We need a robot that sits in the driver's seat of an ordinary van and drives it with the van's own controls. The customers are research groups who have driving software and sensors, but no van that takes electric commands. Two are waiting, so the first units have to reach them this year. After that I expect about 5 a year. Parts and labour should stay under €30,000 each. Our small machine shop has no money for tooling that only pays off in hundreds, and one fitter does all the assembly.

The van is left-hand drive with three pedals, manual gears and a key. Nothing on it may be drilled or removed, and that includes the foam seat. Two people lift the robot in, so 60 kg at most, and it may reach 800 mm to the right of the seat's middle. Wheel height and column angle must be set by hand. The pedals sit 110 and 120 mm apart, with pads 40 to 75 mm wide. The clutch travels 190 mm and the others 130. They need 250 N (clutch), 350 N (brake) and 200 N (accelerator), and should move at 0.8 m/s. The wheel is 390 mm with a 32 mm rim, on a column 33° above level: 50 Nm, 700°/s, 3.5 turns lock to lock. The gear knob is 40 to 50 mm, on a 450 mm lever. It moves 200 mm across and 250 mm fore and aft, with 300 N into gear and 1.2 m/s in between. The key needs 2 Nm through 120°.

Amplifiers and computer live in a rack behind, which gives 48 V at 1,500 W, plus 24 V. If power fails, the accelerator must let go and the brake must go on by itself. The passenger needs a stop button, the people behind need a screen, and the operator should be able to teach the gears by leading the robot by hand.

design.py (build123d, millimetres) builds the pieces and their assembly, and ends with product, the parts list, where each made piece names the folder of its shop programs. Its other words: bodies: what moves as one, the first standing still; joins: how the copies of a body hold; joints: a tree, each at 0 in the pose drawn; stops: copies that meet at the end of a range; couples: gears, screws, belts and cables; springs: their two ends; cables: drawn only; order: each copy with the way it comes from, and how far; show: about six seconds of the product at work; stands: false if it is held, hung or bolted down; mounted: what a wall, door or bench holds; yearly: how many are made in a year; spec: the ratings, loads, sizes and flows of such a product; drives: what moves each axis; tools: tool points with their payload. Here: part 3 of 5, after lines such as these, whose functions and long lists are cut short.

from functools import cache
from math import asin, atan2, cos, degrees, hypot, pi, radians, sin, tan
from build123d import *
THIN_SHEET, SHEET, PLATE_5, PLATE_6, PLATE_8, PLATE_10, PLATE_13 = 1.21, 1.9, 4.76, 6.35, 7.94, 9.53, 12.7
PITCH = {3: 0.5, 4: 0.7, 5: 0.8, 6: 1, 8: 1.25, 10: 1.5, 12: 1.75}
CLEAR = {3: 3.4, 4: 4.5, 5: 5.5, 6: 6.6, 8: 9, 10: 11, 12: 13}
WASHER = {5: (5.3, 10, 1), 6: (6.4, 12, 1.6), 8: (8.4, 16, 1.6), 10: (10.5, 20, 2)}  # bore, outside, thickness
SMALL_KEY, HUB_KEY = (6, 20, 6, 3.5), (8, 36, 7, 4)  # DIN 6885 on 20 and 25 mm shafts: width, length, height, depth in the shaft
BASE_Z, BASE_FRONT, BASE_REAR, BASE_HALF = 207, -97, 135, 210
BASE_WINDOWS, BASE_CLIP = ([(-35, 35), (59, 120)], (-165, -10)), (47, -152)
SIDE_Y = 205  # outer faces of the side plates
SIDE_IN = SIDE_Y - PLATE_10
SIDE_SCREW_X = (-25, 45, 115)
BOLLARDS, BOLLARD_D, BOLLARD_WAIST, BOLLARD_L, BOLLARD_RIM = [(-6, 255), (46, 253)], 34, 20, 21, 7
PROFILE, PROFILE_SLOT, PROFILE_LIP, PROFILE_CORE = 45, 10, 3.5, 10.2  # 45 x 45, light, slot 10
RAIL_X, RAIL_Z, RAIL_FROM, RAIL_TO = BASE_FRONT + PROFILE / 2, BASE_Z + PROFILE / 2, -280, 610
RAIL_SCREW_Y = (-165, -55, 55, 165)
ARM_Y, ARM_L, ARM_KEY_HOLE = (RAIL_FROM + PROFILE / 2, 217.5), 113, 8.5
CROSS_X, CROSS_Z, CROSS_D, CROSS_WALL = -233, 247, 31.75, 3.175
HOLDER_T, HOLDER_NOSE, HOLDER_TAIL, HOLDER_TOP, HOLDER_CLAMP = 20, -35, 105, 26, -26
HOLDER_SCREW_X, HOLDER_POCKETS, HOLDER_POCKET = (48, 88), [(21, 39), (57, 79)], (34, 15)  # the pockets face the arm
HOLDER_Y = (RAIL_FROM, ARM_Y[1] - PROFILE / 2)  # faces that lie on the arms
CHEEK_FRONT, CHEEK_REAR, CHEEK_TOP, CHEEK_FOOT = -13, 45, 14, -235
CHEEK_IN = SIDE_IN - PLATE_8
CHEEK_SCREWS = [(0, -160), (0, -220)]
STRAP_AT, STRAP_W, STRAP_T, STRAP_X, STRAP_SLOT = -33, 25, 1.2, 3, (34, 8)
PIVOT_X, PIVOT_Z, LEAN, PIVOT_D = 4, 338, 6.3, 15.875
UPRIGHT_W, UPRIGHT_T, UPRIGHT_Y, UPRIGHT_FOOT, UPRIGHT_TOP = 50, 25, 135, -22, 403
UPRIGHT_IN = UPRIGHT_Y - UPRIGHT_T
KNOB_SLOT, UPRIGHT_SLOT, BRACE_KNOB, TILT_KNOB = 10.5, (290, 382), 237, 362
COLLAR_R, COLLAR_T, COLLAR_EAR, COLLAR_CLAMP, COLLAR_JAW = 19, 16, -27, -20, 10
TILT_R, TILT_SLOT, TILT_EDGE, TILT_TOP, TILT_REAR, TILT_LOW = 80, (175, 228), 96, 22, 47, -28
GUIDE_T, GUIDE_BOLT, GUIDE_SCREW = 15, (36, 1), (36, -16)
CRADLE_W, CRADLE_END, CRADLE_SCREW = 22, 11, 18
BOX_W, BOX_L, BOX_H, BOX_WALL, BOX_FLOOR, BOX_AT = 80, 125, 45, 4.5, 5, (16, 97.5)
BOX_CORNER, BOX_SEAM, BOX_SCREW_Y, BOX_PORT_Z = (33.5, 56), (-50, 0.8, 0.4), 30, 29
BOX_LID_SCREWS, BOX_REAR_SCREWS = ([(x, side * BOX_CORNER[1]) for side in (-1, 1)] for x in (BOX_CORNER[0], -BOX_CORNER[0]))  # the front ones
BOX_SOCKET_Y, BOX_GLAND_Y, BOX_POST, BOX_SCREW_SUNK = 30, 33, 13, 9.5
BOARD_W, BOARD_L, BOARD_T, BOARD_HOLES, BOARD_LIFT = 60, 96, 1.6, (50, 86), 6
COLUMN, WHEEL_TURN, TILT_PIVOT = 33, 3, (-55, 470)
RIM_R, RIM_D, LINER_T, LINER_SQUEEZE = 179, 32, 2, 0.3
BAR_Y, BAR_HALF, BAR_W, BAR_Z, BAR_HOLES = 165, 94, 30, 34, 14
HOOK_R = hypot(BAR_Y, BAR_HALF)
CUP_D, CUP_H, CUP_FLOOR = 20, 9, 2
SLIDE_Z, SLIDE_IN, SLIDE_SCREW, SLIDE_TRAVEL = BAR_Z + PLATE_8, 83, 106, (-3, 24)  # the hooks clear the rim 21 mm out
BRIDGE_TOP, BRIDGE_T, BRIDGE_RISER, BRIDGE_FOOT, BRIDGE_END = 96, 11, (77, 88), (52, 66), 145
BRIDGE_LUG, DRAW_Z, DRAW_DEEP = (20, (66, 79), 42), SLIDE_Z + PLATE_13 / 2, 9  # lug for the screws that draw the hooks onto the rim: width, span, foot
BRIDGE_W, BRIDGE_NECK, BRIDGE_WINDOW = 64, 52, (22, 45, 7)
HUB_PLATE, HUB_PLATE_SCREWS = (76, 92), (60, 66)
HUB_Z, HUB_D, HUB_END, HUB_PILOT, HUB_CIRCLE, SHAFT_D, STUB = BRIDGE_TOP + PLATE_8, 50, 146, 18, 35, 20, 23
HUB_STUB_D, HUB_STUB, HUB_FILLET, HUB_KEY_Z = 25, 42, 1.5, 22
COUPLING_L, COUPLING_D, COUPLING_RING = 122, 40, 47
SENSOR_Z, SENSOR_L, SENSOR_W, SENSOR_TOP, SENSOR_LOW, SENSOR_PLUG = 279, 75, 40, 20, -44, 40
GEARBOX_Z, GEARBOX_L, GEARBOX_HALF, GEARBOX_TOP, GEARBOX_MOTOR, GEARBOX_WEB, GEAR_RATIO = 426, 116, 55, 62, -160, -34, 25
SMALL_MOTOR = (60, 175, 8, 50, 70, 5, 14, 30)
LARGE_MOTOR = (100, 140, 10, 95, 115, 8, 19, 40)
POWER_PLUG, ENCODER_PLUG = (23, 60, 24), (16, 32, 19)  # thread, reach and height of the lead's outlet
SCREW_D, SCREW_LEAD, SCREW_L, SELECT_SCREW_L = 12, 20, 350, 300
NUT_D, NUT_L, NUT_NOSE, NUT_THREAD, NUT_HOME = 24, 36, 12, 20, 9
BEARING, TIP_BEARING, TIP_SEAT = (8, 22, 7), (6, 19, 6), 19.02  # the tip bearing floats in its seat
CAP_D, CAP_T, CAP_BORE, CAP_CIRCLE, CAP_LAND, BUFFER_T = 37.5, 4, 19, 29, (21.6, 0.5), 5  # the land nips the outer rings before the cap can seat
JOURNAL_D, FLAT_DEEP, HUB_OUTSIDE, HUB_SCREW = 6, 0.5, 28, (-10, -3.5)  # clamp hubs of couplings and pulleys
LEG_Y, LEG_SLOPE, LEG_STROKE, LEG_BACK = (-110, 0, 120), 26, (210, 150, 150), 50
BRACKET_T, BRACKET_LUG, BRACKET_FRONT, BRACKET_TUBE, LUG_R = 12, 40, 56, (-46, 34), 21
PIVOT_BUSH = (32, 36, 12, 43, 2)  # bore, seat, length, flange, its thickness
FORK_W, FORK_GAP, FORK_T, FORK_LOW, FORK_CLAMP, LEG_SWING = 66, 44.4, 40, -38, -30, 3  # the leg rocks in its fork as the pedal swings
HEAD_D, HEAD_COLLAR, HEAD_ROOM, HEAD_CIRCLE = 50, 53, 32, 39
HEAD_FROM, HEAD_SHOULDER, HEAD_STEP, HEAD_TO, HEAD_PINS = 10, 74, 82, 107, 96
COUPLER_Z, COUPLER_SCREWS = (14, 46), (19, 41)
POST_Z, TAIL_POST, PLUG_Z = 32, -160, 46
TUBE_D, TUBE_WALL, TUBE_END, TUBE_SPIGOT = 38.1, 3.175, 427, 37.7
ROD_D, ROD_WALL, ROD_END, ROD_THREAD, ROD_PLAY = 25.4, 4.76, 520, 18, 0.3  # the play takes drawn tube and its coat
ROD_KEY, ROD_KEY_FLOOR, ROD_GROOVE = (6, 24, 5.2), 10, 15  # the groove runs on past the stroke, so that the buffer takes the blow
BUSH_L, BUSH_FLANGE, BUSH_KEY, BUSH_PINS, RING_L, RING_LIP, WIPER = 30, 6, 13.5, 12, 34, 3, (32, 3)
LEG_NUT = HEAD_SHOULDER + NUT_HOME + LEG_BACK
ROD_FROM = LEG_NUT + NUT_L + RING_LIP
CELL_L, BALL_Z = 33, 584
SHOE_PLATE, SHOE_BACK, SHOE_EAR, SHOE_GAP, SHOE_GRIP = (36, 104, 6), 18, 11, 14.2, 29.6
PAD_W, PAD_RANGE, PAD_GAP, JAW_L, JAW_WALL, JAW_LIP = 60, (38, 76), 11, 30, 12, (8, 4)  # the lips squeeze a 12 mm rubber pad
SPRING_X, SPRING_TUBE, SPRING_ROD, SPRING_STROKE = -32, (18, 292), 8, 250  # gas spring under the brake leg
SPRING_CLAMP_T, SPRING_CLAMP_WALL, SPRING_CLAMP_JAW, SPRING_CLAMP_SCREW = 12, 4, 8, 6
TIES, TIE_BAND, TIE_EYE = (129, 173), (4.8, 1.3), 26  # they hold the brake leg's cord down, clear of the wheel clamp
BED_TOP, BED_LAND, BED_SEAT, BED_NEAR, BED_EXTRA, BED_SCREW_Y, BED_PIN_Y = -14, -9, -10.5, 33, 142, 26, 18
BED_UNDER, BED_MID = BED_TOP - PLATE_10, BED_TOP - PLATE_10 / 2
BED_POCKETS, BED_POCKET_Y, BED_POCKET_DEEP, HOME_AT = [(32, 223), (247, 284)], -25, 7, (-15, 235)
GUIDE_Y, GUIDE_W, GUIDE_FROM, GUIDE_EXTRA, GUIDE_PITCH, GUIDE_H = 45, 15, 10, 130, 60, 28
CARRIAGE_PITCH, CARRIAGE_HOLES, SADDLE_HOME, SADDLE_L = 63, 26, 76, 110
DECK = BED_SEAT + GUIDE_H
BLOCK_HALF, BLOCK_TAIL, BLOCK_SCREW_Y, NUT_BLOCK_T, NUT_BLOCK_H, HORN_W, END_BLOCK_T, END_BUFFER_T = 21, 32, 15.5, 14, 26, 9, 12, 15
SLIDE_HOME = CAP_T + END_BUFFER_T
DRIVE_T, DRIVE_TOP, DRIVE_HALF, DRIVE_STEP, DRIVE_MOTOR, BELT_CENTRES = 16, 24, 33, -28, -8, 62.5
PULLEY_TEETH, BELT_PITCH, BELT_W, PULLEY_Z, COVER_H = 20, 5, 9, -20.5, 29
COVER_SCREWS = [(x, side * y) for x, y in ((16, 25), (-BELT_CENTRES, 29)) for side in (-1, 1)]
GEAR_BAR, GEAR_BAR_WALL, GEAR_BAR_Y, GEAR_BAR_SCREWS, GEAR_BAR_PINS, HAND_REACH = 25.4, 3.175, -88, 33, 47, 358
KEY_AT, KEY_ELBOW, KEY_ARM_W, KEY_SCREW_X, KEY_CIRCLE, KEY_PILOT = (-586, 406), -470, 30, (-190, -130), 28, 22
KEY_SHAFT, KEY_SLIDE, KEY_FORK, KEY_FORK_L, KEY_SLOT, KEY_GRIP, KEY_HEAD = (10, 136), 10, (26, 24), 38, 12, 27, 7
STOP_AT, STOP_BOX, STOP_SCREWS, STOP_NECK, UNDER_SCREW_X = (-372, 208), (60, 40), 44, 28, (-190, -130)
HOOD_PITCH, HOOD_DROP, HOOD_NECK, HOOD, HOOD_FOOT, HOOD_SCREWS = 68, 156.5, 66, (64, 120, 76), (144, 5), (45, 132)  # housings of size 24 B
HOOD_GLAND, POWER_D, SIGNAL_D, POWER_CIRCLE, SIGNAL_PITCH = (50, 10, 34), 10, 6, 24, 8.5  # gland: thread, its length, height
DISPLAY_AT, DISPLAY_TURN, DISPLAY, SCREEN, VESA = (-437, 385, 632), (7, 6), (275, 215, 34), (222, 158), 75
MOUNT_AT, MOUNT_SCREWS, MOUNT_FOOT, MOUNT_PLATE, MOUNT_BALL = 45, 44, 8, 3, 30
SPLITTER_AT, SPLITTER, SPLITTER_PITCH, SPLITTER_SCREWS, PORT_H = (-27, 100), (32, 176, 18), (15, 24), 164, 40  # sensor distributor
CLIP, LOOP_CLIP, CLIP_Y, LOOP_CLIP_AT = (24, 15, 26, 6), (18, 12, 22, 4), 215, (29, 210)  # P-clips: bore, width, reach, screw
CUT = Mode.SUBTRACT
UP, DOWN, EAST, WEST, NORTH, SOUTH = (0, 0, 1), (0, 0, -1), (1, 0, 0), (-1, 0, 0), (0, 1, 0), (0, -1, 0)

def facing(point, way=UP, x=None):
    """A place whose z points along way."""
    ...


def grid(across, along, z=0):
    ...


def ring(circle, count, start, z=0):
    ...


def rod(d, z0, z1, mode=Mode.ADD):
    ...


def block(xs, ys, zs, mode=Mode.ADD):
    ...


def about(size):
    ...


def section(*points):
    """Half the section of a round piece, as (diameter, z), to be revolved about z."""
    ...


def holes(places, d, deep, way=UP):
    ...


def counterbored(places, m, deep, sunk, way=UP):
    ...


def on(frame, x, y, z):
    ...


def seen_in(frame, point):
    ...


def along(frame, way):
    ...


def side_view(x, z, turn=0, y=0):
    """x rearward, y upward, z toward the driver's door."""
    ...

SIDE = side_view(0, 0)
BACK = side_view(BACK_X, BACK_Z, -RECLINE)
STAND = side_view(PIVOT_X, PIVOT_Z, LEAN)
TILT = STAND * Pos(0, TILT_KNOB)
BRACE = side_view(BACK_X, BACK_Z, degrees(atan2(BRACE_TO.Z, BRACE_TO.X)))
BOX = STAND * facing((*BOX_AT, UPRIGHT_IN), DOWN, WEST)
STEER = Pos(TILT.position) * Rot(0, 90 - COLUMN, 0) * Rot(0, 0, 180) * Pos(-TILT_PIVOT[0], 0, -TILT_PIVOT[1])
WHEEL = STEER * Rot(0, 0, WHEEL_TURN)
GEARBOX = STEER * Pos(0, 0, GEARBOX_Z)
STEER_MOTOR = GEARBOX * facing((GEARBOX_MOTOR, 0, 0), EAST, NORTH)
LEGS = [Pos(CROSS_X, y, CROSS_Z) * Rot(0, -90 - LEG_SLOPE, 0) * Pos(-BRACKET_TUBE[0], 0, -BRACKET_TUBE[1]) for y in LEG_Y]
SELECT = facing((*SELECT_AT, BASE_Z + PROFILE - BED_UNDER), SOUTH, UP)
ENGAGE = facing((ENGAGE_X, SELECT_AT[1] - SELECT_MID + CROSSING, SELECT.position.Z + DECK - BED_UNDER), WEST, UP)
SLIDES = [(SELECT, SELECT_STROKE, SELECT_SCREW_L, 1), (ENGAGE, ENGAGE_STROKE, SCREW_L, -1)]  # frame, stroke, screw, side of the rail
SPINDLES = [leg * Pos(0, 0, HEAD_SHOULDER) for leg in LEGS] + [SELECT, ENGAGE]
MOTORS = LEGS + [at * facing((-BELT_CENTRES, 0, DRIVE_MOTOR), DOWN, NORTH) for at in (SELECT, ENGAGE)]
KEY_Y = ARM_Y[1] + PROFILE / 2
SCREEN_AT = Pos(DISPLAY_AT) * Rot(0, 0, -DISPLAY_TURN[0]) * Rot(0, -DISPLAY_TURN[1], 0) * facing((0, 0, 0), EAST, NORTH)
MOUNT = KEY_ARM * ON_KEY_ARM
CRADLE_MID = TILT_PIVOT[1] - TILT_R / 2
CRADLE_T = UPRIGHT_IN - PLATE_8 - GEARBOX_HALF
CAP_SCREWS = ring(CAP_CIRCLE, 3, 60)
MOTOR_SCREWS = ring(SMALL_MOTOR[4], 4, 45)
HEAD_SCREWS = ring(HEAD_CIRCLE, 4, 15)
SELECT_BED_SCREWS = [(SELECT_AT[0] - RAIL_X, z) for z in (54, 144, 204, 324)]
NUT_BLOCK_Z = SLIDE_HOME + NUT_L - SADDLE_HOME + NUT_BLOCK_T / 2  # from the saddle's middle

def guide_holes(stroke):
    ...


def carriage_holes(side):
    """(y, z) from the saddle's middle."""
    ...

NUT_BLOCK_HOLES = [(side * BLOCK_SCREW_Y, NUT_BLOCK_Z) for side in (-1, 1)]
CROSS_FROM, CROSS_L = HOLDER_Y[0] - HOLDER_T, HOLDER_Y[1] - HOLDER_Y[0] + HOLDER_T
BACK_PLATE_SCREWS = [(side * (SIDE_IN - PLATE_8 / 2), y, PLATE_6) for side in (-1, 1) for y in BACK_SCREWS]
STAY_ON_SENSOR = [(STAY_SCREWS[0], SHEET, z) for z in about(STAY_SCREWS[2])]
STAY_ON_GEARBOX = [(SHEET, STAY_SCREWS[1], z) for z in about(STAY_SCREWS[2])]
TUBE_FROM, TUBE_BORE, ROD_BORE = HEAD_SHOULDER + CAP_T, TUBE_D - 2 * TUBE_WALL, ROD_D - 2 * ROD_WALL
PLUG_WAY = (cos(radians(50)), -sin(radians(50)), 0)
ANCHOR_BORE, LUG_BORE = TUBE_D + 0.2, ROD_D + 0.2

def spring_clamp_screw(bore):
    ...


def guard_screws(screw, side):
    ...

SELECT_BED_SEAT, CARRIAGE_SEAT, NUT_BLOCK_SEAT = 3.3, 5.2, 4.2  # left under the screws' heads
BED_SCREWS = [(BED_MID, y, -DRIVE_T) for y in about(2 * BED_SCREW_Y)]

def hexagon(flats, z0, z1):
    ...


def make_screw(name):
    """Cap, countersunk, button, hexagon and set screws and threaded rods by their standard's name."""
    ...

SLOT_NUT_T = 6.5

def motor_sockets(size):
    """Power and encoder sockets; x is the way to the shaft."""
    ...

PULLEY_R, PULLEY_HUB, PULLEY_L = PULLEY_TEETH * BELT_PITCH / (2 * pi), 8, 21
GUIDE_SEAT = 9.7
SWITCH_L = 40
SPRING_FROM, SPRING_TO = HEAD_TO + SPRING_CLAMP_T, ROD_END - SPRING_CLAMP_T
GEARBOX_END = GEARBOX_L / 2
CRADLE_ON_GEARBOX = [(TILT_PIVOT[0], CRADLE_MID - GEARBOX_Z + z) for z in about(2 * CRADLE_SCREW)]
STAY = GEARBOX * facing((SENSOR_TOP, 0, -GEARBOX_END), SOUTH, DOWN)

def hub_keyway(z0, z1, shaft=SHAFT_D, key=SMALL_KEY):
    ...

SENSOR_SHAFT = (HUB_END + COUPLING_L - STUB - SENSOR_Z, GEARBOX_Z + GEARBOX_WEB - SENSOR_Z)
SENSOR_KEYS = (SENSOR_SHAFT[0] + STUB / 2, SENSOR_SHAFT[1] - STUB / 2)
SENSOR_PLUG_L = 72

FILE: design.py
@cache
def make_sensor_plug():
    with BuildPart() as plug:
        revolve(section((12, 1), (16, 1), (16, 14), (13, 15), (13, 20), (15, 21), (15, 28), (12, 30), (12, 44), (10, 46), (7, SENSOR_PLUG_L), (0, SENSOR_PLUG_L), (0, 9), (12, 9)))
    return plug.part


@cache
def make_spring_coupling():
    """A three-layer coil between two keyed hubs."""
    coil = [(COUPLING_D - dip, z + step) for z in range(16, 100, 4) for dip, step in ((3, 0), (0.5, 1), (0.5, 3))]
    mouth = HUB_FILLET + 0.5
    with BuildPart() as coupling:
        revolve(section((HUB_STUB_D + 2 * mouth, 0), (COUPLING_D + 2, 0), (COUPLING_D + 2, 16), *coil, (COUPLING_D - 3, 100), (COUPLING_D + 1, 100), (COUPLING_D + 1, 104), (COUPLING_RING, 105),
                        (COUPLING_RING, COUPLING_L - 2), (COUPLING_RING - 4, COUPLING_L), (SHAFT_D, COUPLING_L), (SHAFT_D, COUPLING_L - STUB), (14, COUPLING_L - STUB),
                        (14, HUB_STUB + 1), (HUB_STUB_D, HUB_STUB + 1), (HUB_STUB_D, mouth)))
        revolve(section((COUPLING_D - 6, 58.5), (COUPLING_D, 58.5), (COUPLING_D, 61.5), (COUPLING_D - 6, 61.5)), mode=CUT)  # seam between the coil's halves
        hub_keyway(0, HUB_STUB, HUB_STUB_D, HUB_KEY)
        hub_keyway(COUPLING_L - STUB, COUPLING_L)
        holes([(0, COUPLING_RING / 2, z) for z in (9, COUPLING_L - 9)], 8, COUPLING_RING / 2, NORTH)
    return coupling.part


@cache
def make_steering_wheel():
    """The van's own wheel."""
    with BuildPart() as wheel:
        with BuildSketch(Plane.XY.offset(-45)):
            with Locations((5, 0)):
                RectangleRounded(150, 190, 50)
        extrude(amount=75)
        fillet(wheel.edges().group_by(Axis.Z)[-1], 24)
        for turn in (88, 150, 210, 272):
            with BuildSketch(Plane(Rot(0, 0, turn) * facing((0, 0, -2), EAST, NORTH))):
                Ellipse(17, 11)
            extrude(amount=RIM_R)
        Torus(RIM_R, RIM_D / 2)
    return wheel.part


@cache
def make_key_motor():
    with BuildPart() as motor:
        revolve(section((8.1, 2.5), (KEY_PILOT, 2.5), (KEY_PILOT, 0), (36, 0), (36, -39.5), (35, -39.5), (35, -41), (35.8, -41), (35.8, -96.5), (33, -96.5), (33, -110.5), (0, -110.5), (0, -12), (8.1, -12)))
        holes(ring(KEY_CIRCLE, 4, 45), 3, 7)
    return motor.part


@cache
def make_key_motor_shaft():
    with BuildPart() as shaft:
        rod(8, -12, 20)
        block(about(8), (3, 5), (5, 20), CUT)
    return shaft.part


KEY_FORK_Z = KEY_SHAFT[1] + KEY_SLIDE + 2


@cache
def make_flexible_shaft():
    """It ends in a square sleeve."""
    start, end = KEY_SHAFT
    with BuildPart() as shaft:
        revolve(section((8, start), (18, start), (18, start + 14), (9, start + 18), (9, end - 32), (15, end - 30), (15, end), (0, end), (0, 21), (8, 21)))
        holes([(0, 9, start + 5)], 4, 9, NORTH)
        block(about(8.1), about(8.1), (end - 2 * KEY_SLIDE - 8, end - 2), CUT)
        block(about(6.1), about(6.1), (end - 2, end), CUT)
    return shaft.part


@cache
def make_shaft_slider():
    """The square end that slides in the flexible shaft's sleeve."""
    head = KEY_SHAFT[1] - KEY_SLIDE - 2
    with BuildPart() as slider:
        block(about(8), about(8), (head - 5, head))
        block(about(6), about(6), (head, KEY_FORK_Z - 2))
        rod(13, KEY_FORK_Z - 2, KEY_FORK_Z)
        rod(7, KEY_FORK_Z, KEY_FORK_Z + 11)
        block(about(8), (3, 5), (KEY_FORK_Z + 2, KEY_FORK_Z + 11), CUT)
    return slider.part


@cache
def make_thumb_screw():
    with BuildPart() as screw:
        revolve(section((0, 0), (5, 0), (5, 16), (10, 16), (10, 22), (20, 23), (20, 27), (0, 27)))
    return screw.part


@cache
def make_stop_box():
    side, high = STOP_BOX
    with BuildPart() as box:
        block(about(side), about(side), (0, high))
        fillet(box.edges().filter_by(Axis.Z), 6)
        block(about(side - 24), about(side - 8), (3, high - 3), CUT)
        rod(16, high - 3, high, CUT)
        holes(grid(STOP_SCREWS, STOP_SCREWS), 4, 12, DOWN)
        with Locations(facing((side / 2, -10, 14), EAST)):
            rod(14, 0, 12)
    return box.part


@cache
def make_stop_button():
    with BuildPart() as button:
        revolve(section((0, -28), (22, -28), (22, -3), (16, -3), (16, 0), (21, 0), (21, 5), (14, 5), (14, 10), (30, 11), (30, 17), (25, 21), (14, 23), (0, 23)))
    return button.part


HOOD_PORT = facing((0, HOOD[1] / 2, HOOD[2] / 2 + 4), NORTH, EAST)
POWER_HOLES = [(x, y) for x, y, _ in ring(POWER_CIRCLE, 6, 0)]
SIGNAL_HOLES = [((k - (count - 1) / 2) * SIGNAL_PITCH, row * SIGNAL_PITCH * sin(radians(60))) for row, count in ((1, 3), (0, 4), (-1, 3)) for k in range(count)]


@cache
def make_frame_connector():
    wide, long, high = HOOD
    with BuildPart() as hood:
        block(about(wide), about(long), (0, high))
        fillet(hood.edges().group_by(Axis.Z)[-1], 4)
        block(about(wide), about(HOOD_FOOT[0]), (0, HOOD_FOOT[1]))
        with Locations(HOOD_PORT):
            rod(HOOD_GLAND[0], 0, -HOOD_GLAND[1] - 2, CUT)
        holes(grid(*HOOD_SCREWS), CLEAR[5], HOOD_FOOT[1], DOWN)
    return hood.part


def make_hood_gland(places, d):
    """Its rubber insert has a hole for each lead."""
    m, deep, high = HOOD_GLAND
    with BuildPart() as gland:
        revolve(section((0, -deep), (m, -deep), (m, high - 6), (m - 10, high), (0, high)))
        hexagon(m + 5, 0, 6)
        hexagon(m + 5, 12, high - 10)
        holes([(x, y, high) for x, y in places], d + 0.1, high + deep)
    return gland.part


SPLITTER_PORTS = [(0, -68, PORT_H)] + [(x, 12 + k * SPLITTER_PITCH[1], PORT_H) for k in range(-2, 3) for x in about(SPLITTER_PITCH[0])]


@cache
def make_sensor_distributor():
    """With its plugs in place; the first port is the trunk's."""
    wide, long, high = SPLITTER
    with BuildPart() as splitter:
        block(about(wide), about(long), (0, high))
        fillet(splitter.edges().filter_by(Axis.Z), 6)
        for k, port in enumerate(SPLITTER_PORTS):
            with Locations(port):
                rod(10 if k else 16, high - PORT_H, -9)
                rod(7.5 if k else 12, -9, 0)
        counterbored([(0, y, high) for y in about(SPLITTER_SCREWS)], 4, high, high - 10)
    return splitter.part


@cache
def make_box_socket():
    with BuildPart() as socket:
        revolve(section((0, -8), (20, -8), (20, 0), (27, 0), (27, 4), (22, 4), (22, 16), (0, 16)))
    return socket.part


BOX_PLUG_OUT = (0, 0, 48)


@cache
def make_box_plug():
    with BuildPart() as plug:
        revolve(section((22, 6), (28, 6), (28, 18), (24, 19), (24, 24), (26, 25), (26, 34), (22, 35), (22, 39), (25, 40), (25, 56), (19, 58), (19, 64), (0, 64), (0, 16), (22, 16)))
    return plug.part


GLAND_L = 19


@cache
def make_gland(m, bore):
    with BuildPart() as gland:
        revolve(section((0, -6), (m, -6), (m, GLAND_L - 3), (m - 3, GLAND_L), (0, GLAND_L)))
        hexagon(m + 2, 0, 4)
        hexagon(m + 2, 7, 14)
        rod(bore + 0.1, -6, GLAND_L, CUT)
    return gland.part


SCREEN_RISE, SCREEN_LAP, SCREEN_ROOM = 8, 5, 1.5
VESA_AT = SCREEN_AT * facing((0, 0, -DISPLAY[2]), DOWN, EAST)


@cache
def make_display_arm():
    """A pole with a clamped ball at each end; its origin lies under its foot"""
    head = MOUNT.inverse() * VESA_AT
    low, high = Vector(0, 0, MOUNT_BALL), on(head, 0, 0, MOUNT_BALL)
    with BuildPart() as arm:
        with BuildSketch():
            SlotCenterToCenter(MOUNT_SCREWS, 22)
        extrude(amount=MOUNT_FOOT)
        holes([(x, 0, MOUNT_FOOT) for x in about(MOUNT_SCREWS)], 5, MOUNT_FOOT)
        with BuildSketch(Plane(head)):
            RectangleRounded(VESA + 15, VESA + 15, 7)
            with GridLocations(VESA, VESA, 2, 2):  # VESA 75
                Circle(CLEAR[4] / 2, mode=CUT)
        extrude(amount=MOUNT_PLATE)
        with Locations(Location(), head):
            rod(12, 1, MOUNT_BALL)
        with Locations(facing(low, high - low), facing(high, low - high)):
            rod(30, -13, 36)
            rod(20, 0, (high - low).length - 36)
    return arm.part


@cache
def make_display_case():
    wide, high, deep = DISPLAY
    with BuildPart() as case:
        block(about(wide), about(high), (-deep, 0))
        fillet(case.edges().filter_by(Axis.Z), 8)
        fillet(case.edges().group_by(Axis.Z)[-1], 3)
        with Locations((0, SCREEN_RISE)):
            block(about(SCREEN[0]), about(SCREEN[1]), (-2, 0), CUT)
            block(*(about(side + 2 * (SCREEN_LAP + SCREEN_ROOM)) for side in SCREEN), (-6, -2), CUT)
        block((-105, -90), (-96, -88), (-1.5, 0), CUT)
        holes(grid(VESA, VESA, -deep), 4, 10, DOWN)
    return case.part


@cache
def make_display_screen():
    with BuildPart() as screen:
        with Locations((0, SCREEN_RISE)):
            block(*(about(side + 2 * SCREEN_LAP) for side in SCREEN), (-6, -3))
    return screen.part


@cache
def make_display_gasket():
    with BuildPart() as gasket:
        with Locations((0, SCREEN_RISE)):
            block(*(about(side + 2 * SCREEN_LAP) for side in SCREEN), (-3.3, -1.7))
            block(*(about(side + 2) for side in SCREEN), (-4, 0), CUT)
    return gasket.part


# ======================================================================== pieces and their places
pieces, spots, share = {}, {}, {}
WORLD, HERE = [Location()], Location()
SIDES = (1, -1)


def fit(name, entry, frames, *places):
    """Lists a piece, with one copy at each place in each frame."""
    pieces[name], share[name] = entry, len(places) or 1
    spots[name] = [frame * place for frame in frames for place in places or (HERE,)]


def made(name, frames, *places, material="aluminium 6061-T6", finish="aluminium", **more):
    fit(name, {"folder": name.lower().replace(" ", "_"), "material": material, "finish": finish, **more}, frames, *places)


def unit(bought, material, finish, grams, *threads, **more):
    return {"bought": bought, "material": material, "finish": finish, "grams": grams, **({"threads": list(threads)} if threads else {}), **more}


def screws(name, standard, frames, *places):
    fit(name, {"bought": standard, "finish": "stainless steel"}, frames, *places)


def screw(name):
    return make_screw(pieces[name]["bought"])


def thread(d, start, long, way=DOWN, pitch=None, male=False):
    return {"male": male, "d": d, "pitch": pitch or PITCH[d], "from": list(start), "to": list(Vector(start) + Vector(way) * long)}


def each(points, way=UP):
    return [facing(p, way) for p in points]


def both(x, y, z):
    """Facing outward on either side."""
    return [facing((x, y, side * z), (0, 0, side)) for side in SIDES]


BLACK, HARD, BRIGHT = "#202124 anodised aluminium", "#9a9ca6 anodised aluminium", "polished aluminium"
BRONZE, ACETAL = dict(material="phosphor bronze", finish="bronze"), dict(material="acetal (POM)", finish="black plastic")

# ---- Seat frame
made("Base plate", WORLD, Pos(0, 0, BASE_Z), finish="#a2a2a8 anodised aluminium")
made("Left side plate", WORLD, side_view(PIVOT_X, PIVOT_Z, y=-SIDE_IN), finish="#a3a391 anodised aluminium")
made("Right side plate", WORLD, side_view(PIVOT_X, PIVOT_Z, y=SIDE_IN), finish="#a3a391 anodised aluminium")
screws("Side screw", "ISO10642 M5x20", WORLD, *each([(x, side * (SIDE_Y - PLATE_10 / 2), BASE_Z - PLATE_6) for x in SIDE_SCREW_X for side in SIDES], DOWN))
made("Bollard", [SIDE], *(at for x, z in BOLLARDS for at in both(x, z, SIDE_Y)))
fit("Seat strap", unit("lashing strap 25 mm with cam buckle and two eyes, 2.5 kN", "polyester webbing", "black fabric", 130, flexible=True), WORLD, Pos(BOLLARDS[0][0], 0, BOLLARDS[0][1]))
screws("Bollard screw", "ISO10642 M8x30", spots["Bollard"], Pos(0, 0, BOLLARD_L))
made("Cross rail", WORLD, facing((RAIL_X, RAIL_FROM, RAIL_Z), NORTH, EAST), material="aluminium 6063-T6")
made("Side arm", WORLD, *(facing((BASE_FRONT, y, RAIL_Z), WEST, NORTH) for y in ARM_Y), material="aluminium 6063-T6")
fit("Arm screw", unit("core screw M12 x 30 for profile slot 10, class 10.9", "alloy steel", "zinc steel", 32, thread(12, (0, 0, -PROFILE_LIP), 30 - PROFILE_LIP, male=True)),
    WORLD, *each([(BASE_FRONT + PROFILE_LIP, y, RAIL_Z) for y in ARM_Y], EAST))
SLOT_NUT = {m: unit(f"T-slot nut for profile 45, slot 10, M{m}, slide-in", "mild steel", "zinc steel", 16, thread(m, (0, 0, 1.5 - PROFILE_LIP), SLOT_NUT_T + 1.5)) for m in (6, 8)}
fit("Base slot nut", SLOT_NUT[6], WORLD, *(facing((RAIL_X, y, BASE_Z), DOWN, NORTH) for y in RAIL_SCREW_Y))
screws("Base screw", "ISO10642 M6x16", spots["Base slot nut"], Pos(0, 0, PLATE_6))
fit("Bed slot nut", SLOT_NUT[6], [SELECT], *(facing((BED_UNDER, y, z), EAST, UP) for y, z in SELECT_BED_SCREWS))
screws("Select bed screw", "ISO4762 M6x12", spots["Bed slot nut"], Pos(0, 0, SELECT_BED_SEAT))
fit("Plate slot nut", SLOT_NUT[6], [Pos(0, ARM_Y[1], BASE_Z)], *(facing((x, 0, 0), DOWN, EAST) for x in UNDER_SCREW_X))
screws("Plate screw", "ISO4762 M6x16", spots["Plate slot nut"], Pos(0, 0, PLATE_6))
fit("Clip slot nut", SLOT_NUT[6], WORLD, facing((RAIL_X, CLIP_Y, BASE_Z + PROFILE), UP, NORTH))
P_CLIP = lambda size, grams: unit("rubber-lined P-clip {0} x {1}, M{3}".format(*size), "steel and rubber", "black rubber", grams)
fit("Cable clip", P_CLIP(CLIP, 15), WORLD, facing((RAIL_X, CLIP_Y, BASE_Z + PROFILE), UP, EAST), facing((*BASE_CLIP, BASE_Z), UP, NORTH))
screws("Clip screw", "ISO4762 M6x12", spots["Cable clip"][:1], Pos(0, 0, 2))
screws("Base clip screw", "ISO4762 M6x8", spots["Cable clip"][1:], Pos(0, 0, 2))
fit("Key slot nut", SLOT_NUT[6], WORLD, *(facing((x, KEY_Y, RAIL_Z), NORTH, EAST) for x in KEY_SCREW_X))
screws("Key arm screw", "ISO7380 M6x25", spots["Key slot nut"], Pos(0, 0, PLATE_13))
made("Tube holder", WORLD, *(side_view(CROSS_X, CROSS_Z, y=y) for y in HOLDER_Y))
fit("Holder slot nut", SLOT_NUT[8], spots["Tube holder"], *(Pos(x, RAIL_Z - CROSS_Z) for x in HOLDER_SCREW_X))
screws("Holder screw", "ISO4762 M8x30", spots["Tube holder"][1:], *(Pos(x, RAIL_Z - CROSS_Z, HOLDER_T) for x in HOLDER_SCREW_X))
screws("Holder washer", "ISO7089 M8", spots["Tube holder"][:1], *(Pos(x, RAIL_Z - CROSS_Z, HOLDER_T + PLATE_6) for x in HOLDER_SCREW_X))
screws("Left holder screw", "ISO4762 M8x40", spots["Holder washer"], Pos(0, 0, WASHER[8][2]))
screws("Holder clamp screw", "ISO4762 M6x30", spots["Tube holder"], facing((HOLDER_CLAMP, 14, HOLDER_T / 2), NORTH))

made("Cross tube", WORLD, facing((CROSS_X, CROSS_FROM, CROSS_Z), NORTH), finish=BRIGHT)
fit("Round plug", unit("ribbed tube plug for round tube 31.75", "LDPE", "black plastic", 4), spots["Cross tube"], facing((0, 0, 0), DOWN), Pos(0, 0, CROSS_L))
made("Left cheek", [BACK], Pos(0, 0, CHEEK_IN))
made("Right cheek", [BACK], Pos(0, 0, -CHEEK_IN))
screws("Cheek screw", "ISO4762 M8x16", [BACK], *(facing((x, y, side * CHEEK_IN), (0, 0, -side)) for side in SIDES for x, y in CHEEK_SCREWS))
made("Back plate", [BACK], facing((CHEEK_REAR, 0, 0), EAST, DOWN), finish="#8c979e anodised aluminium")
screws("Back plate screw", "ISO10642 M4x16", spots["Back plate"], *each(BACK_PLATE_SCREWS))
made("Back bar", [BACK])
made("Back spacer", [BACK], *both(0, 0, UPRIGHT_Y + PLATE_8), finish=BRIGHT)
screws("Back bar screw", "ISO10642 M8x80", [BACK], *both(0, 0, SIDE_IN))
fit("Strap", unit("lashing strap 25 mm with cam buckle", "polyester webbing", "#d8cc58 fabric", 90, flexible=True), [BACK], facing((0, STRAP_AT, 0), NORTH, EAST))

# ---- Stand
UPRIGHTS = [STAND * Rot(0, turn, 0) * Pos(0, 0, UPRIGHT_IN) for turn in (0, 180)]
ARC_KNOB = seen_in(TILT, on(STEER, TILT_PIVOT[0], 0, TILT_PIVOT[1] - TILT_R))[:2]
made("Pivot shaft", [STAND], finish=BRIGHT)
screws("Pivot screw", "ISO10642 M8x25", [STAND], *both(0, 0, SIDE_Y))
made("Upright", UPRIGHTS)
fit("Upright cap", unit("end cap 50 x 25 with two ribbed pegs", "pa6", "dark grey plastic", 6), UPRIGHTS, facing((0, UPRIGHT_TOP, UPRIGHT_T / 2), NORTH, EAST))
made("Collar", [STAND], Pos(0, 0, UPRIGHT_Y), Pos(0, 0, -UPRIGHT_Y - COLLAR_T))
SMALL_LEVER = unit("clamping lever M6, stud 20, lever 48 mm, zinc", "zinc die casting", "black paint", 38, thread(6, (0, 0, 0), 20, male=True))
fit("Collar lever", SMALL_LEVER, [at * facing((COLLAR_CLAMP, COLLAR_JAW, COLLAR_T / 2), NORTH, WEST) * Rot(0, 0, turn) for at, turn in zip(spots["Collar"], (20, -70))])
made("Brace", [BRACE], Pos(0, 0, UPRIGHT_Y), Pos(0, 0, -UPRIGHT_Y - PLATE_8))
made("Left tilt plate", [TILT], Pos(0, 0, UPRIGHT_IN - PLATE_8))
made("Right tilt plate", [TILT], Pos(0, 0, -UPRIGHT_IN))
made("Guide block", [TILT], Pos(0, 0, UPRIGHT_IN))
screws("Guide washer", "ISO7089 M8", [TILT], Pos(*GUIDE_BOLT, UPRIGHT_IN + GUIDE_T))
screws("Guide bolt", "ISO4017 M8x25", spots["Guide washer"], Pos(0, 0, WASHER[8][2]))
screws("Guide screw", "ISO4762 M5x20", [TILT], Pos(*GUIDE_SCREW, UPRIGHT_IN + GUIDE_T))
made("Cradle", [STEER], *(facing((TILT_PIVOT[0], side * GEARBOX_HALF, CRADLE_MID), (0, side, 0), UP) for side in SIDES))
screws("Cradle screw", "ISO4762 M8x40", spots["Cradle"], *(Pos(x, 0, CRADLE_T - 20) for x in about(2 * CRADLE_SCREW)))
for knob, stud, frame, seats in (("Brace", 30, STAND, both(0, BRACE_KNOB, UPRIGHT_Y + PLATE_8)), ("Arc", 30, TILT, both(*ARC_KNOB, UPRIGHT_IN)), ("Height", 50, TILT, both(0, 0, UPRIGHT_Y))):
    screws(f"{knob} washer", "ISO7089 M10", [frame], *seats)
    STAR = f"star knob 50, M10x{stud} stud, DIN 6336"
    fit(f"{knob} knob", unit(STAR, "pa6, glass-filled", "black plastic", 34), spots[f"{knob} washer"], Pos(0, 0, WASHER[10][2]))
    fit(f"{knob} knob stud", unit(STAR, "zinc steel", "zinc steel", stud, thread(10, (0, 0, 0), stud, male=True)), spots[f"{knob} knob"])
made("Junction box", [BOX], finish="#9db4d0 paint")
screws("Box screw", "ISO7380 M5x12", [BOX], *(Pos(BOX_AT[0], y, BOX_FLOOR) for y in about(2 * BOX_SCREW_Y)))
fit("Board spacer", unit("spacer sleeve 3.2 x 6 x 6", "pa6", "white plastic", 0.2), [BOX], *each(grid(*BOARD_HOLES, BOX_FLOOR)))
made("Junction board", [BOX], Pos(0, 0, BOX_FLOOR + BOARD_LIFT), material="FR4", finish="green plastic")
screws("Board screw", "ISO4762 M3x12", spots["Junction board"], *each(grid(*BOARD_HOLES, BOARD_T)))
made("Box lid", [BOX], Pos(0, 0, BOX_H), finish="#9db4d0 paint")
screws("Lid screw", "ISO10642 M4x12", spots["Box lid"], *each((x, y, PLATE_5) for x, y in BOX_LID_SCREWS))
screws("Rear lid screw", "ISO4762 M4x40", [BOX], *each([(x, y, BOX_SCREW_SUNK) for x, y in BOX_REAR_SCREWS], DOWN))
fit("Sensor socket", unit("circular panel socket, 19 poles, keyed, M20 x 1", "brass", "brass", 30, thread(20, (0, 0, 0), 8, pitch=1, male=True), thread(22, (0, 0, 16), 11, pitch=1, male=True)),
    [BOX], facing((BOX_W / 2, BOX_SOCKET_Y, BOX_PORT_Z), EAST, UP))
fit("Sensor plug", unit("circular cable plug, 19 poles, keyed, side entry", "brass", "brass", 70, thread(22, (0, 0, 16), 10, pitch=1)), spots["Sensor socket"])
GLAND = lambda m, grams: unit(f"cable gland M{m} x 1.5 in brass", "brass", "brass", grams, thread(m, (0, 0, 0), 6, pitch=1.5, male=True))
fit("Gland", GLAND(16, 18), [BOX], facing((BOX_W / 2, -BOX_GLAND_Y, BOX_PORT_Z), EAST))
fit("Trunk gland", GLAND(12, 12), [BOX], *each([(-BOX_W / 2, y, BOX_PORT_Z) for y in about(2 * BOX_GLAND_Y)], WEST))

# ---- Steering drive
GEARING = f"right-angle servo gearbox {GEAR_RATIO}:1, planetary and bevel stage, hollow shaft 20, 90 N m"
fit("Gearbox housing", unit(GEARING, "aluminium A380", "#d9dbe0 paint", 1900,
                            *(thread(8, (x, side * GEARBOX_HALF, z), 15, (0, -side, 0)) for x, z in CRADLE_ON_GEARBOX for side in SIDES),
                            *(thread(4, (SENSOR_TOP + y, z, -GEARBOX_END), 10, UP) for _, y, z in STAY_ON_GEARBOX),
                            *(thread(8, (GEARBOX_MOTOR, y, z), 18, EAST) for y, z, _ in ring(LARGE_MOTOR[4], 4, 45))), [GEARBOX])
fit("Gearbox bearing", unit(GEARING, "bearing steel", "steel", 150), [GEARBOX], Pos(0, 0, -48), Pos(0, 0, 34))
fit("Gearbox output", unit(GEARING, "case-hardening steel", "steel", 900), [WHEEL], Pos(0, 0, GEARBOX_Z))
fit("Gearbox input", unit(GEARING, "case-hardening steel", "steel", 600), [STEER_MOTOR])
STEERING_SERVO = "brushless servomotor 100 mm, 48 V 750 W, 2.4 N m, 3000 rpm (4000 top), with multi-turn encoder"
SERVO = "brushless servomotor 60 mm, 48 V 400 W, 1.27 N m at 12 A, 3000 rpm (5000 top), with multi-turn encoder"
BRAKE_SERVO = "brushless servomotor 60 mm, 48 V 600 W, 1.91 N m at 18 A, 3000 rpm (5000 top), with multi-turn encoder"  # holds the gas spring back
for motor, name, size, frames, grams in (("Steering motor", STEERING_SERVO, LARGE_MOTOR, [STEER_MOTOR], (900, 1300, 600, 60)), ("Servomotor", SERVO, SMALL_MOTOR, MOTORS[:1] + MOTORS[2:], (430, 560, 330, 40)),
                                         ("Brake motor", BRAKE_SERVO, SMALL_MOTOR, LEGS[1:2], (430, 800, 450, 40))):
    fit(f"{motor} case", unit(name, "aluminium", "black paint", grams[0], *(thread(plug[0], on(at, 0, 0, 8), 7.5, along(at, DOWN), 1, True) for at, plug in zip(motor_sockets(size), (POWER_PLUG, ENCODER_PLUG))),
                              *([thread(6, (size[0] / 2, 0, TAIL_POST), 8, WEST)] if size == SMALL_MOTOR else [])), frames)
    fit(f"{motor} stator", unit(name, "electrical steel and copper", "copper", grams[1]), frames)
    fit(f"{motor} rotor", unit(name, "steel", "steel", grams[2]), frames)
    fit(f"{motor} encoder", unit(name, "plastic", "dark green plastic", grams[3]), frames)
MOTOR_PLUG = lambda m, poles, finish, grams: unit(f"angled motor plug M{m} x 1, keyed, {poles}", "zinc die casting", finish, grams, thread(m, (0, 0, 8), 7.5, pitch=1))
PLUGGED = [(at, SMALL_MOTOR, 0) for at in LEGS] + [(at, SMALL_MOTOR, 180) for at in MOTORS[3:]] + [(STEER_MOTOR, LARGE_MOTOR, 180)]
fit("Power plug", MOTOR_PLUG(POWER_PLUG[0], "4 poles, 30 A", "black paint", 95), [at * motor_sockets(size)[0] * Rot(0, 0, turn) for at, size, turn in PLUGGED])
fit("Encoder plug", MOTOR_PLUG(ENCODER_PLUG[0], "9 poles", "nickel", 35), [at * motor_sockets(size)[1] * Rot(0, 0, turn) for at, size, turn in PLUGGED])
screws("Steering motor screw", "ISO4762 M8x25", [STEER_MOTOR], *each(ring(LARGE_MOTOR[4], 4, 45, -LARGE_MOTOR[2]), DOWN))
SHAFT_KEY = lambda size, grams: unit("parallel key DIN6885 A {0} x {2} x {1}, steel C45".format(*size), "steel C45", "steel", grams)
keyed = lambda z, shaft=SHAFT_D, key=SMALL_KEY: facing((shaft / 2 - key[3], 0, z), EAST, UP)
fit("Motor key", SHAFT_KEY(SMALL_KEY, 5.3), [STEER_MOTOR], keyed(LARGE_MOTOR[7] / 2 + 2, LARGE_MOTOR[6]))
fit("Sensor key", SHAFT_KEY(SMALL_KEY, 5.3), [WHEEL], *(keyed(SENSOR_Z + z) for z in SENSOR_KEYS))
fit("Hub key", SHAFT_KEY(HUB_KEY, 15), [WHEEL], keyed(HUB_END + HUB_KEY_Z, HUB_STUB_D, HUB_KEY))
TORQUE_SENSOR = "rotary torque sensor 100 N m, 24 V, keyed shafts 20"
fit("Torque sensor housing", unit(TORQUE_SENSOR, "aluminium", "#6d6b60 paint", 330, thread(12, (SENSOR_LOW - 9, 0, SENSOR_PLUG), 8, EAST, 1, True),
                                  *(thread(4, (SENSOR_TOP, z, GEARBOX_Z - GEARBOX_END - x - SENSOR_Z), 7, WEST) for x, _, z in STAY_ON_SENSOR)), [STEER], Pos(0, 0, SENSOR_Z))
fit("Torque sensor shaft", unit(TORQUE_SENSOR, "alloy steel", "steel", 420, thread(8, (0, 0, SENSOR_SHAFT[1]), 16)), [WHEEL], Pos(0, 0, SENSOR_Z))
screws("Sensor shaft screw", "ISO4762 M8x20", spots["Gearbox output"], Pos(0, 0, GEARBOX_WEB + 6))
fit("Torque plug", unit("cable plug M12 x 1, keyed, 8 poles, with bend guard", "brass", "nickel", 30, thread(12, (0, 0, 9), 8, pitch=1)), spots["Torque sensor housing"], facing((SENSOR_LOW, 0, SENSOR_PLUG), WEST))
made("Sensor stay", [STAY], material="aluminium 5052-H32")
screws("Stay foot screw", "ISO4762 M4x8", [STAY], *each(STAY_ON_SENSOR, NORTH))
screws("Stay screw", "ISO4762 M4x10", [STAY], *each(STAY_ON_GEARBOX, EAST))
COUPLING_SCREWS = ((HUB_STUB_D / 2, 9), (SHAFT_D / 2, COUPLING_L - 9))  # where their tips bear
fit("Spring coupling", unit(f"spring coupling {COUPLING_D} x {COUPLING_L}, 80 N m, keyed bores {HUB_STUB_D} and {SHAFT_D}", "spring steel", "#77736f steel", 720,
                            *(thread(8, (0, r, z), outside / 2 - r, NORTH) for (r, z), outside in zip(COUPLING_SCREWS, (COUPLING_D + 2, COUPLING_RING)))), [WHEEL], Pos(0, 0, HUB_END))
screws("Coupling screw", "ISO4026 M8x10", [spots["Spring coupling"][0] * facing((0, r, z), NORTH) for r, z in COUPLING_SCREWS], Pos(0, 0, 10))

# ---- Wheel clamp
HALVES = [WHEEL * Rot(0, 0, turn) for turn in (0, 180)]
made("Wheel hub", [WHEEL], Pos(0, 0, HUB_Z), material="aluminium 7075-T6")
made("Hub plate", [WHEEL], Pos(0, 0, BRIDGE_TOP))
screws("Hub screw", "ISO10642 M6x20", spots["Hub plate"], *each(ring(HUB_CIRCLE, 4, 45), DOWN))
screws("Hub plate screw", "ISO10642 M6x16", spots["Hub plate"], *each(grid(*HUB_PLATE_SCREWS, PLATE_8)))
made("Bridge", [WHEEL], Pos(0, 0, BRIDGE_TOP))
made("Bridge slide", HALVES, Pos(0, 0, SLIDE_Z))
screws("Slide washer", "ISO7089 M8", HALVES, Pos(0, SLIDE_SCREW, BRIDGE_FOOT[1] - BRIDGE_WINDOW[2]))
screws("Slide screw", "ISO4762 M8x16", spots["Slide washer"], Pos(0, 0, WASHER[8][2]))
screws("Draw screw", "ROD M6x55", HALVES, facing((0, SLIDE_IN + DRAW_DEEP - 55, DRAW_Z), SOUTH))
screws("Draw nut", "DIN466 M6", HALVES, facing((0, BRIDGE_LUG[1][0], DRAW_Z), SOUTH))
made("Clamp bar", HALVES, Pos(0, BAR_Y, BAR_Z))
made("Screw cup", HALVES, Pos(-BAR_HALF, BAR_Y, SLIDE_Z), Pos(BAR_HALF, BAR_Y, SLIDE_Z), Pos(0, BAR_Y, SLIDE_Z + PLATE_13), finish=BRIGHT)
screws("Cup screw", "ISO4762 M8x25", spots["Screw cup"], Pos(0, 0, CUP_FLOOR))
pieces["Cup screw"]["finish"] = "blackened steel"
made("Rim hook", [at * Rot(0, 0, degrees(atan2(BAR_Y, x))) for at in HALVES for x in (-BAR_HALF, BAR_HALF)], Pos(HOOK_R, 0))
made("Rim liner", spots["Rim hook"], facing((RIM_R - HOOK_R, 0, 0), NORTH, EAST), material="rubber NBR", finish="black rubber")
fit("Steering wheel", unit("the van's steering wheel, 390 mm", "polyurethane on magnesium", "#25282a plastic", 1400, prop=True), [WHEEL])

# ---- Ball screws with their fixed bearings: three legs, select, engage
LONG_SCREW, SHORT_SCREW = (f"ball screw {SCREW_D} x {SCREW_LEAD} with round nut {NUT_D}, thread {long} long, 3.6 kN" for long in (SCREW_L, SELECT_SCREW_L))
NUT_AT = [LEG_NUT - HEAD_SHOULDER] * 3 + [SLIDE_HOME + stroke / 2 for _, stroke, _, _ in SLIDES]
for name, bought, long, which in (("Ball", LONG_SCREW, SCREW_L, (0, 1, 2, 4)), ("Select ball", SHORT_SCREW, SELECT_SCREW_L, (3,))):
    fit(f"{name} screw", unit(bought, "bearing steel", "bright steel", round(0.8 * long + 15), thread(SCREW_D, (0, 0, 0), long, UP, SCREW_LEAD, True), thread(8, (0, 0, -20), 7, UP, 1, True)), [SPINDLES[k] for k in which])
    fit(f"{name} nut", unit(bought, "bearing steel", "grey steel", 95, thread(SCREW_D, (0, 0, 0), NUT_L + NUT_NOSE, UP, SCREW_LEAD), thread(NUT_THREAD, (0, 0, NUT_L), NUT_NOSE, UP, 1, True)),
        [SPINDLES[k] * Pos(0, 0, NUT_AT[k]) for k in which])
THRUST = "angular contact ball bearing 708, 8 x 22 x 7, sealed"
fit("Bearing inner ring", unit(THRUST, "bearing steel", "steel", 4), SPINDLES, Pos(0, 0, -2 * BEARING[2]), Pos(0, 0, -BEARING[2]))
fit("Bearing outer ring", unit(THRUST, "bearing steel", "steel", 8), SPINDLES, Pos(0, 0, -2 * BEARING[2]), Pos(0, 0, -BEARING[2]))
fit("Lock nut", unit("self-locking slotted bearing nut M8 x 1, 16 x 6", "steel", "blackened steel", 6, thread(8, (0, 0, 0), 6, UP, 1)), SPINDLES, facing((0, 0, -2 * BEARING[2]), DOWN))
made("Bearing cap", SPINDLES)
screws("Cap screw", "ISO10642 M3x10", SPINDLES, *each((x, y, CAP_T) for x, y, _ in CAP_SCREWS))
BUFFER, END_BUFFER = ((14, 26, long) for long in (BUFFER_T, END_BUFFER_T))
buffer = lambda size, grams: unit("polyurethane buffer ring {} x {} x {}".format(*size), "polyurethane rubber", "#b5651d rubber", grams)
fit("Rear buffer", buffer(BUFFER, 2), SPINDLES[:3], Pos(0, 0, CAP_T))
SCREW_TIPS = [at * Pos(0, 0, long) for at, long in zip(SPINDLES, [SCREW_L] * 3 + [long for _, _, long, _ in SLIDES])]
screws("Tip clip", "DIN6799 5", SCREW_TIPS, Pos(0, 0, TIP_BEARING[2] + 0.025))
MOTOR_HEADS = each([(x, y, -SMALL_MOTOR[2]) for x, y, _ in MOTOR_SCREWS], DOWN)
screws("Motor screw", "ISO4762 M5x16", LEGS, *MOTOR_HEADS)
screws("Motor bolt", "ISO4762 M5x25", MOTORS[3:], *MOTOR_HEADS)
screws("Motor washer", "ISO7089 M5", MOTORS[3:], *each((x, y, DRIVE_T + DRIVE_MOTOR) for x, y, _ in MOTOR_SCREWS))
screws("Motor nut", "ISO7040 M5", MOTORS[3:], *each((x, y, DRIVE_T + DRIVE_MOTOR + WASHER[5][2]) for x, y, _ in MOTOR_SCREWS))
PULLEYS = [at * facing((0, 0, PULLEY_Z), DOWN, WEST) for at, *_ in SLIDES], [at * Pos(0, 0, DRIVE_MOTOR - PULLEY_Z) for at in MOTORS[3:]]
for name, z, pulleys in zip(("Motor", "Spindle"), COUPLER_SCREWS, PULLEYS[::-1]):
    screws(f"{name} clamp screw", "ISO4762 M3x10", [at * Pos(0, 0, z) for at in LEGS] + [at * Pos(0, 0, PULLEY_HUB / 2) for at in pulleys], facing(HUB_SCREW, SOUTH))
hub_thread = lambda z: thread(3, (HUB_SCREW[0], 0.5, z), 8, NORTH)
END_BLOCKS = [at * Pos(0, 0, long) for at, _, long, _ in SLIDES]
fit("Home switch", unit("inductive proximity switch M8 x 1, flush, 3 mm on all metals, 24 V, with lead", "brass", "nickel", 12, thread(8, (0, 0, 0), SWITCH_L - 10, UP, 1, True)),
    [at * facing((0, TUBE_BORE / 2 + 0.4, HEAD_PINS), NORTH) for at in LEGS] + [at * facing((BED_TOP - 0.5, side * HOME_AT[0], HOME_AT[1]), WEST) for at, _, _, side in SLIDES])
screws("Switch nut", "ISO4035 M8x1", [at * Pos(0, 0, z) for at, z in zip(spots["Home switch"], [HEAD_COLLAR / 2 - TUBE_BORE / 2 - 0.4] * 3 + [PLATE_10 - 0.5] * 2)])

# ---- Legs
made("Leg bracket", LEGS)
PIVOTS = [leg * Pos(BRACKET_TUBE[0], 0, BRACKET_TUBE[1]) for leg in LEGS]
fit("Pivot bush", unit("flanged polymer bush {} x {} x {}, runs dry".format(*PIVOT_BUSH), "acetal (POM)", "dark grey plastic", 5), PIVOTS, *(facing((0, side * BRACKET_LUG / 2, 0), (0, side, 0)) for side in SIDES))
made("Leg fork", PIVOTS)
fit("Leg lever", unit("clamping lever M8, stud 40, collar 50, lever 75 mm, zinc", "zinc die casting", "black paint", 130, thread(8, (0, 0, 0), 40, male=True)), PIVOTS, facing((FORK_CLAMP, 0, FORK_T / 2), UP, SOUTH))
made("Leg head", LEGS)
screws("Head screw", "ISO10642 M4x16", LEGS, *each([(x, y, 3.2) for x, y, _ in HEAD_SCREWS], DOWN))
fit("Jaw coupling", unit("jaw coupling 28 x 32 with clamp hubs, D-bores 14 and 6, 5 N m", "aluminium", "aluminium", 40, *map(hub_thread, COUPLER_SCREWS)), LEGS)
fit("Inspection plug", unit("screw plug M10 x 1 with hexagon socket", "steel", "zinc steel", 7, thread(10, (0, 0, 0), 8, pitch=1, male=True)), LEGS, facing(Vector(PLUG_WAY) * HEAD_D / 2 + Vector(0, 0, PLUG_Z), PLUG_WAY))
made("Leg tube", LEGS, finish=HARD)
screws("Tube screw", "ISO7380 M6x10", LEGS, *(facing((side * HEAD_COLLAR / 2, 0, HEAD_PINS), (side, 0, 0)) for side in SIDES))
made("Front bush", LEGS, Pos(0, 0, TUBE_END), **BRONZE)
screws("Bush screw", "ISO7380 M3x6", LEGS, *(facing((0, side * TUBE_D / 2, TUBE_END - BUSH_PINS), (0, side, 0)) for side in SIDES))
made("Rod key", LEGS, facing((-ROD_KEY_FLOOR - 0.15, 0, TUBE_END - BUSH_KEY), WEST, UP), **BRONZE)
made("Rod wiper", LEGS, Pos(0, 0, TUBE_END + BUSH_FLANGE - WIPER[1]), material="felt", finish="grey felt")
SHORT_STOP, LONG_STOP = ((ROD_D + 0.6, TUBE_BORE - 0.75, TUBE_END - BUSH_L - ROD_FROM - stroke) for stroke in LEG_STROKE[:2])
fit("Clutch buffer", buffer(SHORT_STOP, 4), LEGS[:1], Pos(0, 0, ROD_FROM + LEG_STROKE[0]))
fit("Pedal buffer", buffer(LONG_STOP, 20), LEGS[1:], Pos(0, 0, ROD_FROM + LEG_STROKE[1]))
made("Guide ring", LEGS, Pos(0, 0, ROD_FROM), **BRONZE)
made("Push rod", LEGS, Pos(0, 0, ROD_FROM), finish=HARD)
made("Tip bush", SCREW_TIPS[:3], **ACETAL)
fit("Pedal load cell", unit(f"in-line load cell 2 kN with amplifier, 24 V, M{ROD_THREAD} x 1 and M10", "stainless steel", "stainless steel", 120,
                            thread(ROD_THREAD, (0, 0, 0), NUT_NOSE, pitch=1, male=True), thread(10, (0, 0, CELL_L), 20)), LEGS, Pos(0, 0, ROD_END))
screws("Jam nut", "ISO4035 M10", LEGS, Pos(0, 0, ROD_END + CELL_L))
ROD_EYE = "rod end M10, male, right-hand, bore 10, 14 kN"
fit("Rod end body", unit(ROD_EYE, "zinc steel", "zinc steel", 37.1, thread(10, (0, 0, -48), 29, UP, male=True)), LEGS, Pos(0, 0, BALL_Z))
fit("Rod end ball", unit(ROD_EYE, "bearing steel", "chrome", 16.9), LEGS, Pos(0, 0, BALL_Z))
made("Pedal shoe", LEGS, Pos(0, 0, BALL_Z), finish=BLACK)
fit("Shoe pin", unit("ball lock pin 10 x 30, button handle, stainless, 43 kN double shear", "stainless steel 304", "stainless steel", 41), spots["Pedal shoe"], facing((0, -SHOE_GRIP / 2, 0), SOUTH, EAST))
made("Shoe jaw", spots["Pedal shoe"], *(Rot(0, 0, turn) * Pos(0, (PAD_W + JAW_WALL) / 2, SHOE_BACK + SHOE_PLATE[2]) for turn in (0, 180)), finish=BLACK)
screws("Pad washer", "ISO7089 M6", spots["Pedal shoe"], *each([(0, y, SHOE_BACK) for y in about(PAD_W + JAW_WALL)], DOWN))
screws("Pad screw", "ISO7380 M6x16", spots["Pedal shoe"], *each([(0, y, SHOE_BACK - WASHER[6][2]) for y in about(PAD_W + JAW_WALL)], DOWN))

# ---- Brake spring: the motor holds it back while the van drives, and without power it applies the brake
BRAKE_LEG, GAS_SPRING = LEGS[1:2], f"gas spring {SPRING_ROD}/{SPRING_TUBE[0]}, stroke {SPRING_STROKE}, 450 N, M6 ends"
made("Spring anchor", BRAKE_LEG, Pos(0, 0, HEAD_TO) * Rot(0, 0, -90))
made("Spring lug", BRAKE_LEG, Pos(0, 0, SPRING_TO) * Rot(0, 0, -90), finish=BLACK)
screws("Spring clamp screw", "ISO4762 M5x16", [spots[name][0] * facing(spring_clamp_screw(bore), NORTH) for name, bore in (("Spring anchor", ANCHOR_BORE), ("Spring lug", LUG_BORE))])
fit("Gas spring tube", unit(GAS_SPRING, "mild steel S235", "black paint", 175, thread(6, (0, 0, 0), 10, male=True)), BRAKE_LEG, Pos(SPRING_X, 0, SPRING_FROM))
fit("Gas spring rod", unit(GAS_SPRING, "steel C35", "black steel", 114, thread(6, (0, 0, 0), SPRING_CLAMP_T + 5, UP, male=True)), BRAKE_LEG, Pos(SPRING_X, 0, SPRING_TO))
screws("Spring nut", "ISO4035 M6", spots["Gas spring rod"], Pos(0, 0, SPRING_CLAMP_T))
fit("Cord tie", unit("cable tie 4.8 x 200 with a saddle, nylon, 220 N", "pa66", "black plastic", 1.6, flexible=True), BRAKE_LEG, *(Pos(0, 0, z) for z in TIES))

# ---- Gear slides
SLIDE_FRAMES = [SELECT, ENGAGE]
SADDLES = [at * Pos(0, 0, SADDLE_HOME + stroke / 2) for at, stroke, _, _ in SLIDES]
made("Select bed", [SELECT])
made("Engage bed", [ENGAGE])
for name, (at, stroke, _, side), saddle in zip(("Select", "Engage"), SLIDES, SADDLES):
    GUIDE = f"profile rail 15 with two carriages, {stroke + GUIDE_EXTRA} long, 11.4 kN"
    fit(f"{name} rail", unit(GUIDE, "bearing steel", "ground steel", round(1.45 * (stroke + GUIDE_EXTRA))), [at], facing((BED_SEAT, side * GUIDE_Y, GUIDE_FROM + (stroke + GUIDE_EXTRA) / 2), EAST, UP))
    screws(f"{name} rail screw", "ISO4762 M4x16 12.9", spots[f"{name} rail"], *(Pos(x, 0, GUIDE_SEAT) for x in guide_holes(stroke)))
    pieces[f"{name} rail screw"]["finish"] = "blackened steel"
    fit(f"{name} carriage", unit(GUIDE, "bearing steel", "ground steel", 180, *(thread(4, p, 5.5) for p in grid(CARRIAGE_HOLES, CARRIAGE_HOLES, GUIDE_H))),
        [saddle], *(facing((BED_SEAT, side * GUIDE_Y, z), EAST, UP) for z in about(CARRIAGE_PITCH)))
screws("Select carriage screw", "ISO4762 M4x10", SADDLES[:1], *each([(DECK + CARRIAGE_SEAT, y, z) for y, z in carriage_holes(1)], EAST))
screws("Engage carriage screw", "ISO4762 M4x8", SADDLES[1:], *each([(DECK + PLATE_8 - 4.3, y, z) for y, z in carriage_holes(-1)], EAST))
screws("Select block screw", "ISO4762 M5x16", SADDLES[:1], *each([(DECK + NUT_BLOCK_SEAT, y, z) for y, z in NUT_BLOCK_HOLES], EAST))
screws("Engage block screw", "ISO7380 M5x20", SADDLES[1:], *each([(DECK + PLATE_8, y, z) for y, z in NUT_BLOCK_HOLES], EAST))
made("Drive plate", SLIDE_FRAMES)
screws("Drive plate screw", "ISO4762 M5x20", SLIDE_FRAMES, *each([(x, y, z + 6) for x, y, z in BED_SCREWS], DOWN))
screws("Bed pin", "ISO2338 4x16", SLIDE_FRAMES, *(Pos(BED_MID, y, -8) for y in about(2 * BED_PIN_Y)))
made("Nut block", SADDLES, Pos(0, 0, NUT_BLOCK_Z))
made("End block", [END_BLOCKS[0], END_BLOCKS[1] * Rot(180, 0, 0)])
screws("End block screw", "ISO4762 M5x30", END_BLOCKS, *each([(-BED_TOP - 6, y, 0) for y in about(2 * BLOCK_SCREW_Y)], EAST))
fit("Home buffer", buffer(END_BUFFER, 7), SLIDE_FRAMES, Pos(0, 0, CAP_T))
fit("End buffer", buffer(END_BUFFER, 7), END_BLOCKS, Pos(0, 0, -END_BLOCK_T / 2 - END_BUFFER_T))
fit("Tip inner ring", {"bought": "BEARING 626"}, END_BLOCKS)
fit("Tip outer ring", {"bought": "BEARING 626"}, END_BLOCKS)
for name, bore, frames in (("Screw pulley", JOURNAL_D, PULLEYS[0]), ("Motor pulley", SMALL_MOTOR[6], PULLEYS[1])):
    fit(name, unit(f"timing pulley HTD 5M, {PULLEY_TEETH} teeth, {BELT_W} mm belt, clamp hub, D-bore {bore}", "aluminium", "aluminium", 35, hub_thread(PULLEY_HUB / 2)), frames)
fit("Timing belt", unit("timing belt round-tooth 5 mm, 9 wide, endless, 225 long, 45 teeth", "rubber", "black rubber", 8, flexible=True), SLIDE_FRAMES, Pos(-BELT_CENTRES / 2, 0, PULLEY_Z - (PULLEY_HUB + PULLEY_L) / 2))
made("Belt cover", SLIDE_FRAMES, Pos(0, 0, -DRIVE_T), material="PA12", finish="black plastic")
screws("Cover screw", "ISO4762 M3x35", spots["Belt cover"], *each([(x, y, -COVER_H) for x, y in COVER_SCREWS], DOWN))
made("Engage saddle", SADDLES[1:], Pos(DECK, 0, 0))
for name, at in zip(("Select", "Engage"), SLIDE_FRAMES):
    made(f"{name} guard", [at], material="aluminium 5052-H32")
GUARD_SEATS = [at * facing(p, (0, -side, 0), WEST) * Pos(0, 0, THIN_SHEET) for at, _, long, side in SLIDES for p in guard_screws(long, side)]
fit("Loop clip", P_CLIP(LOOP_CLIP, 9), [GUARD_SEATS.pop(1), ENGAGE * facing((BED_UNDER, *LOOP_CLIP_AT), WEST, UP)])  # the two ends of the moving slide's cable loop
screws("Guard screw", "ISO7380 M4x10", GUARD_SEATS)
screws("Loop clip screw", "ISO7380 M4x10", spots["Loop clip"], Pos(0, 0, 2))

# ---- Gear hand
made("Gear bar", SADDLES[1:], Pos(DECK - GEAR_BAR / 2, GEAR_BAR_Y, 0) * Rot(0, 0, 180))
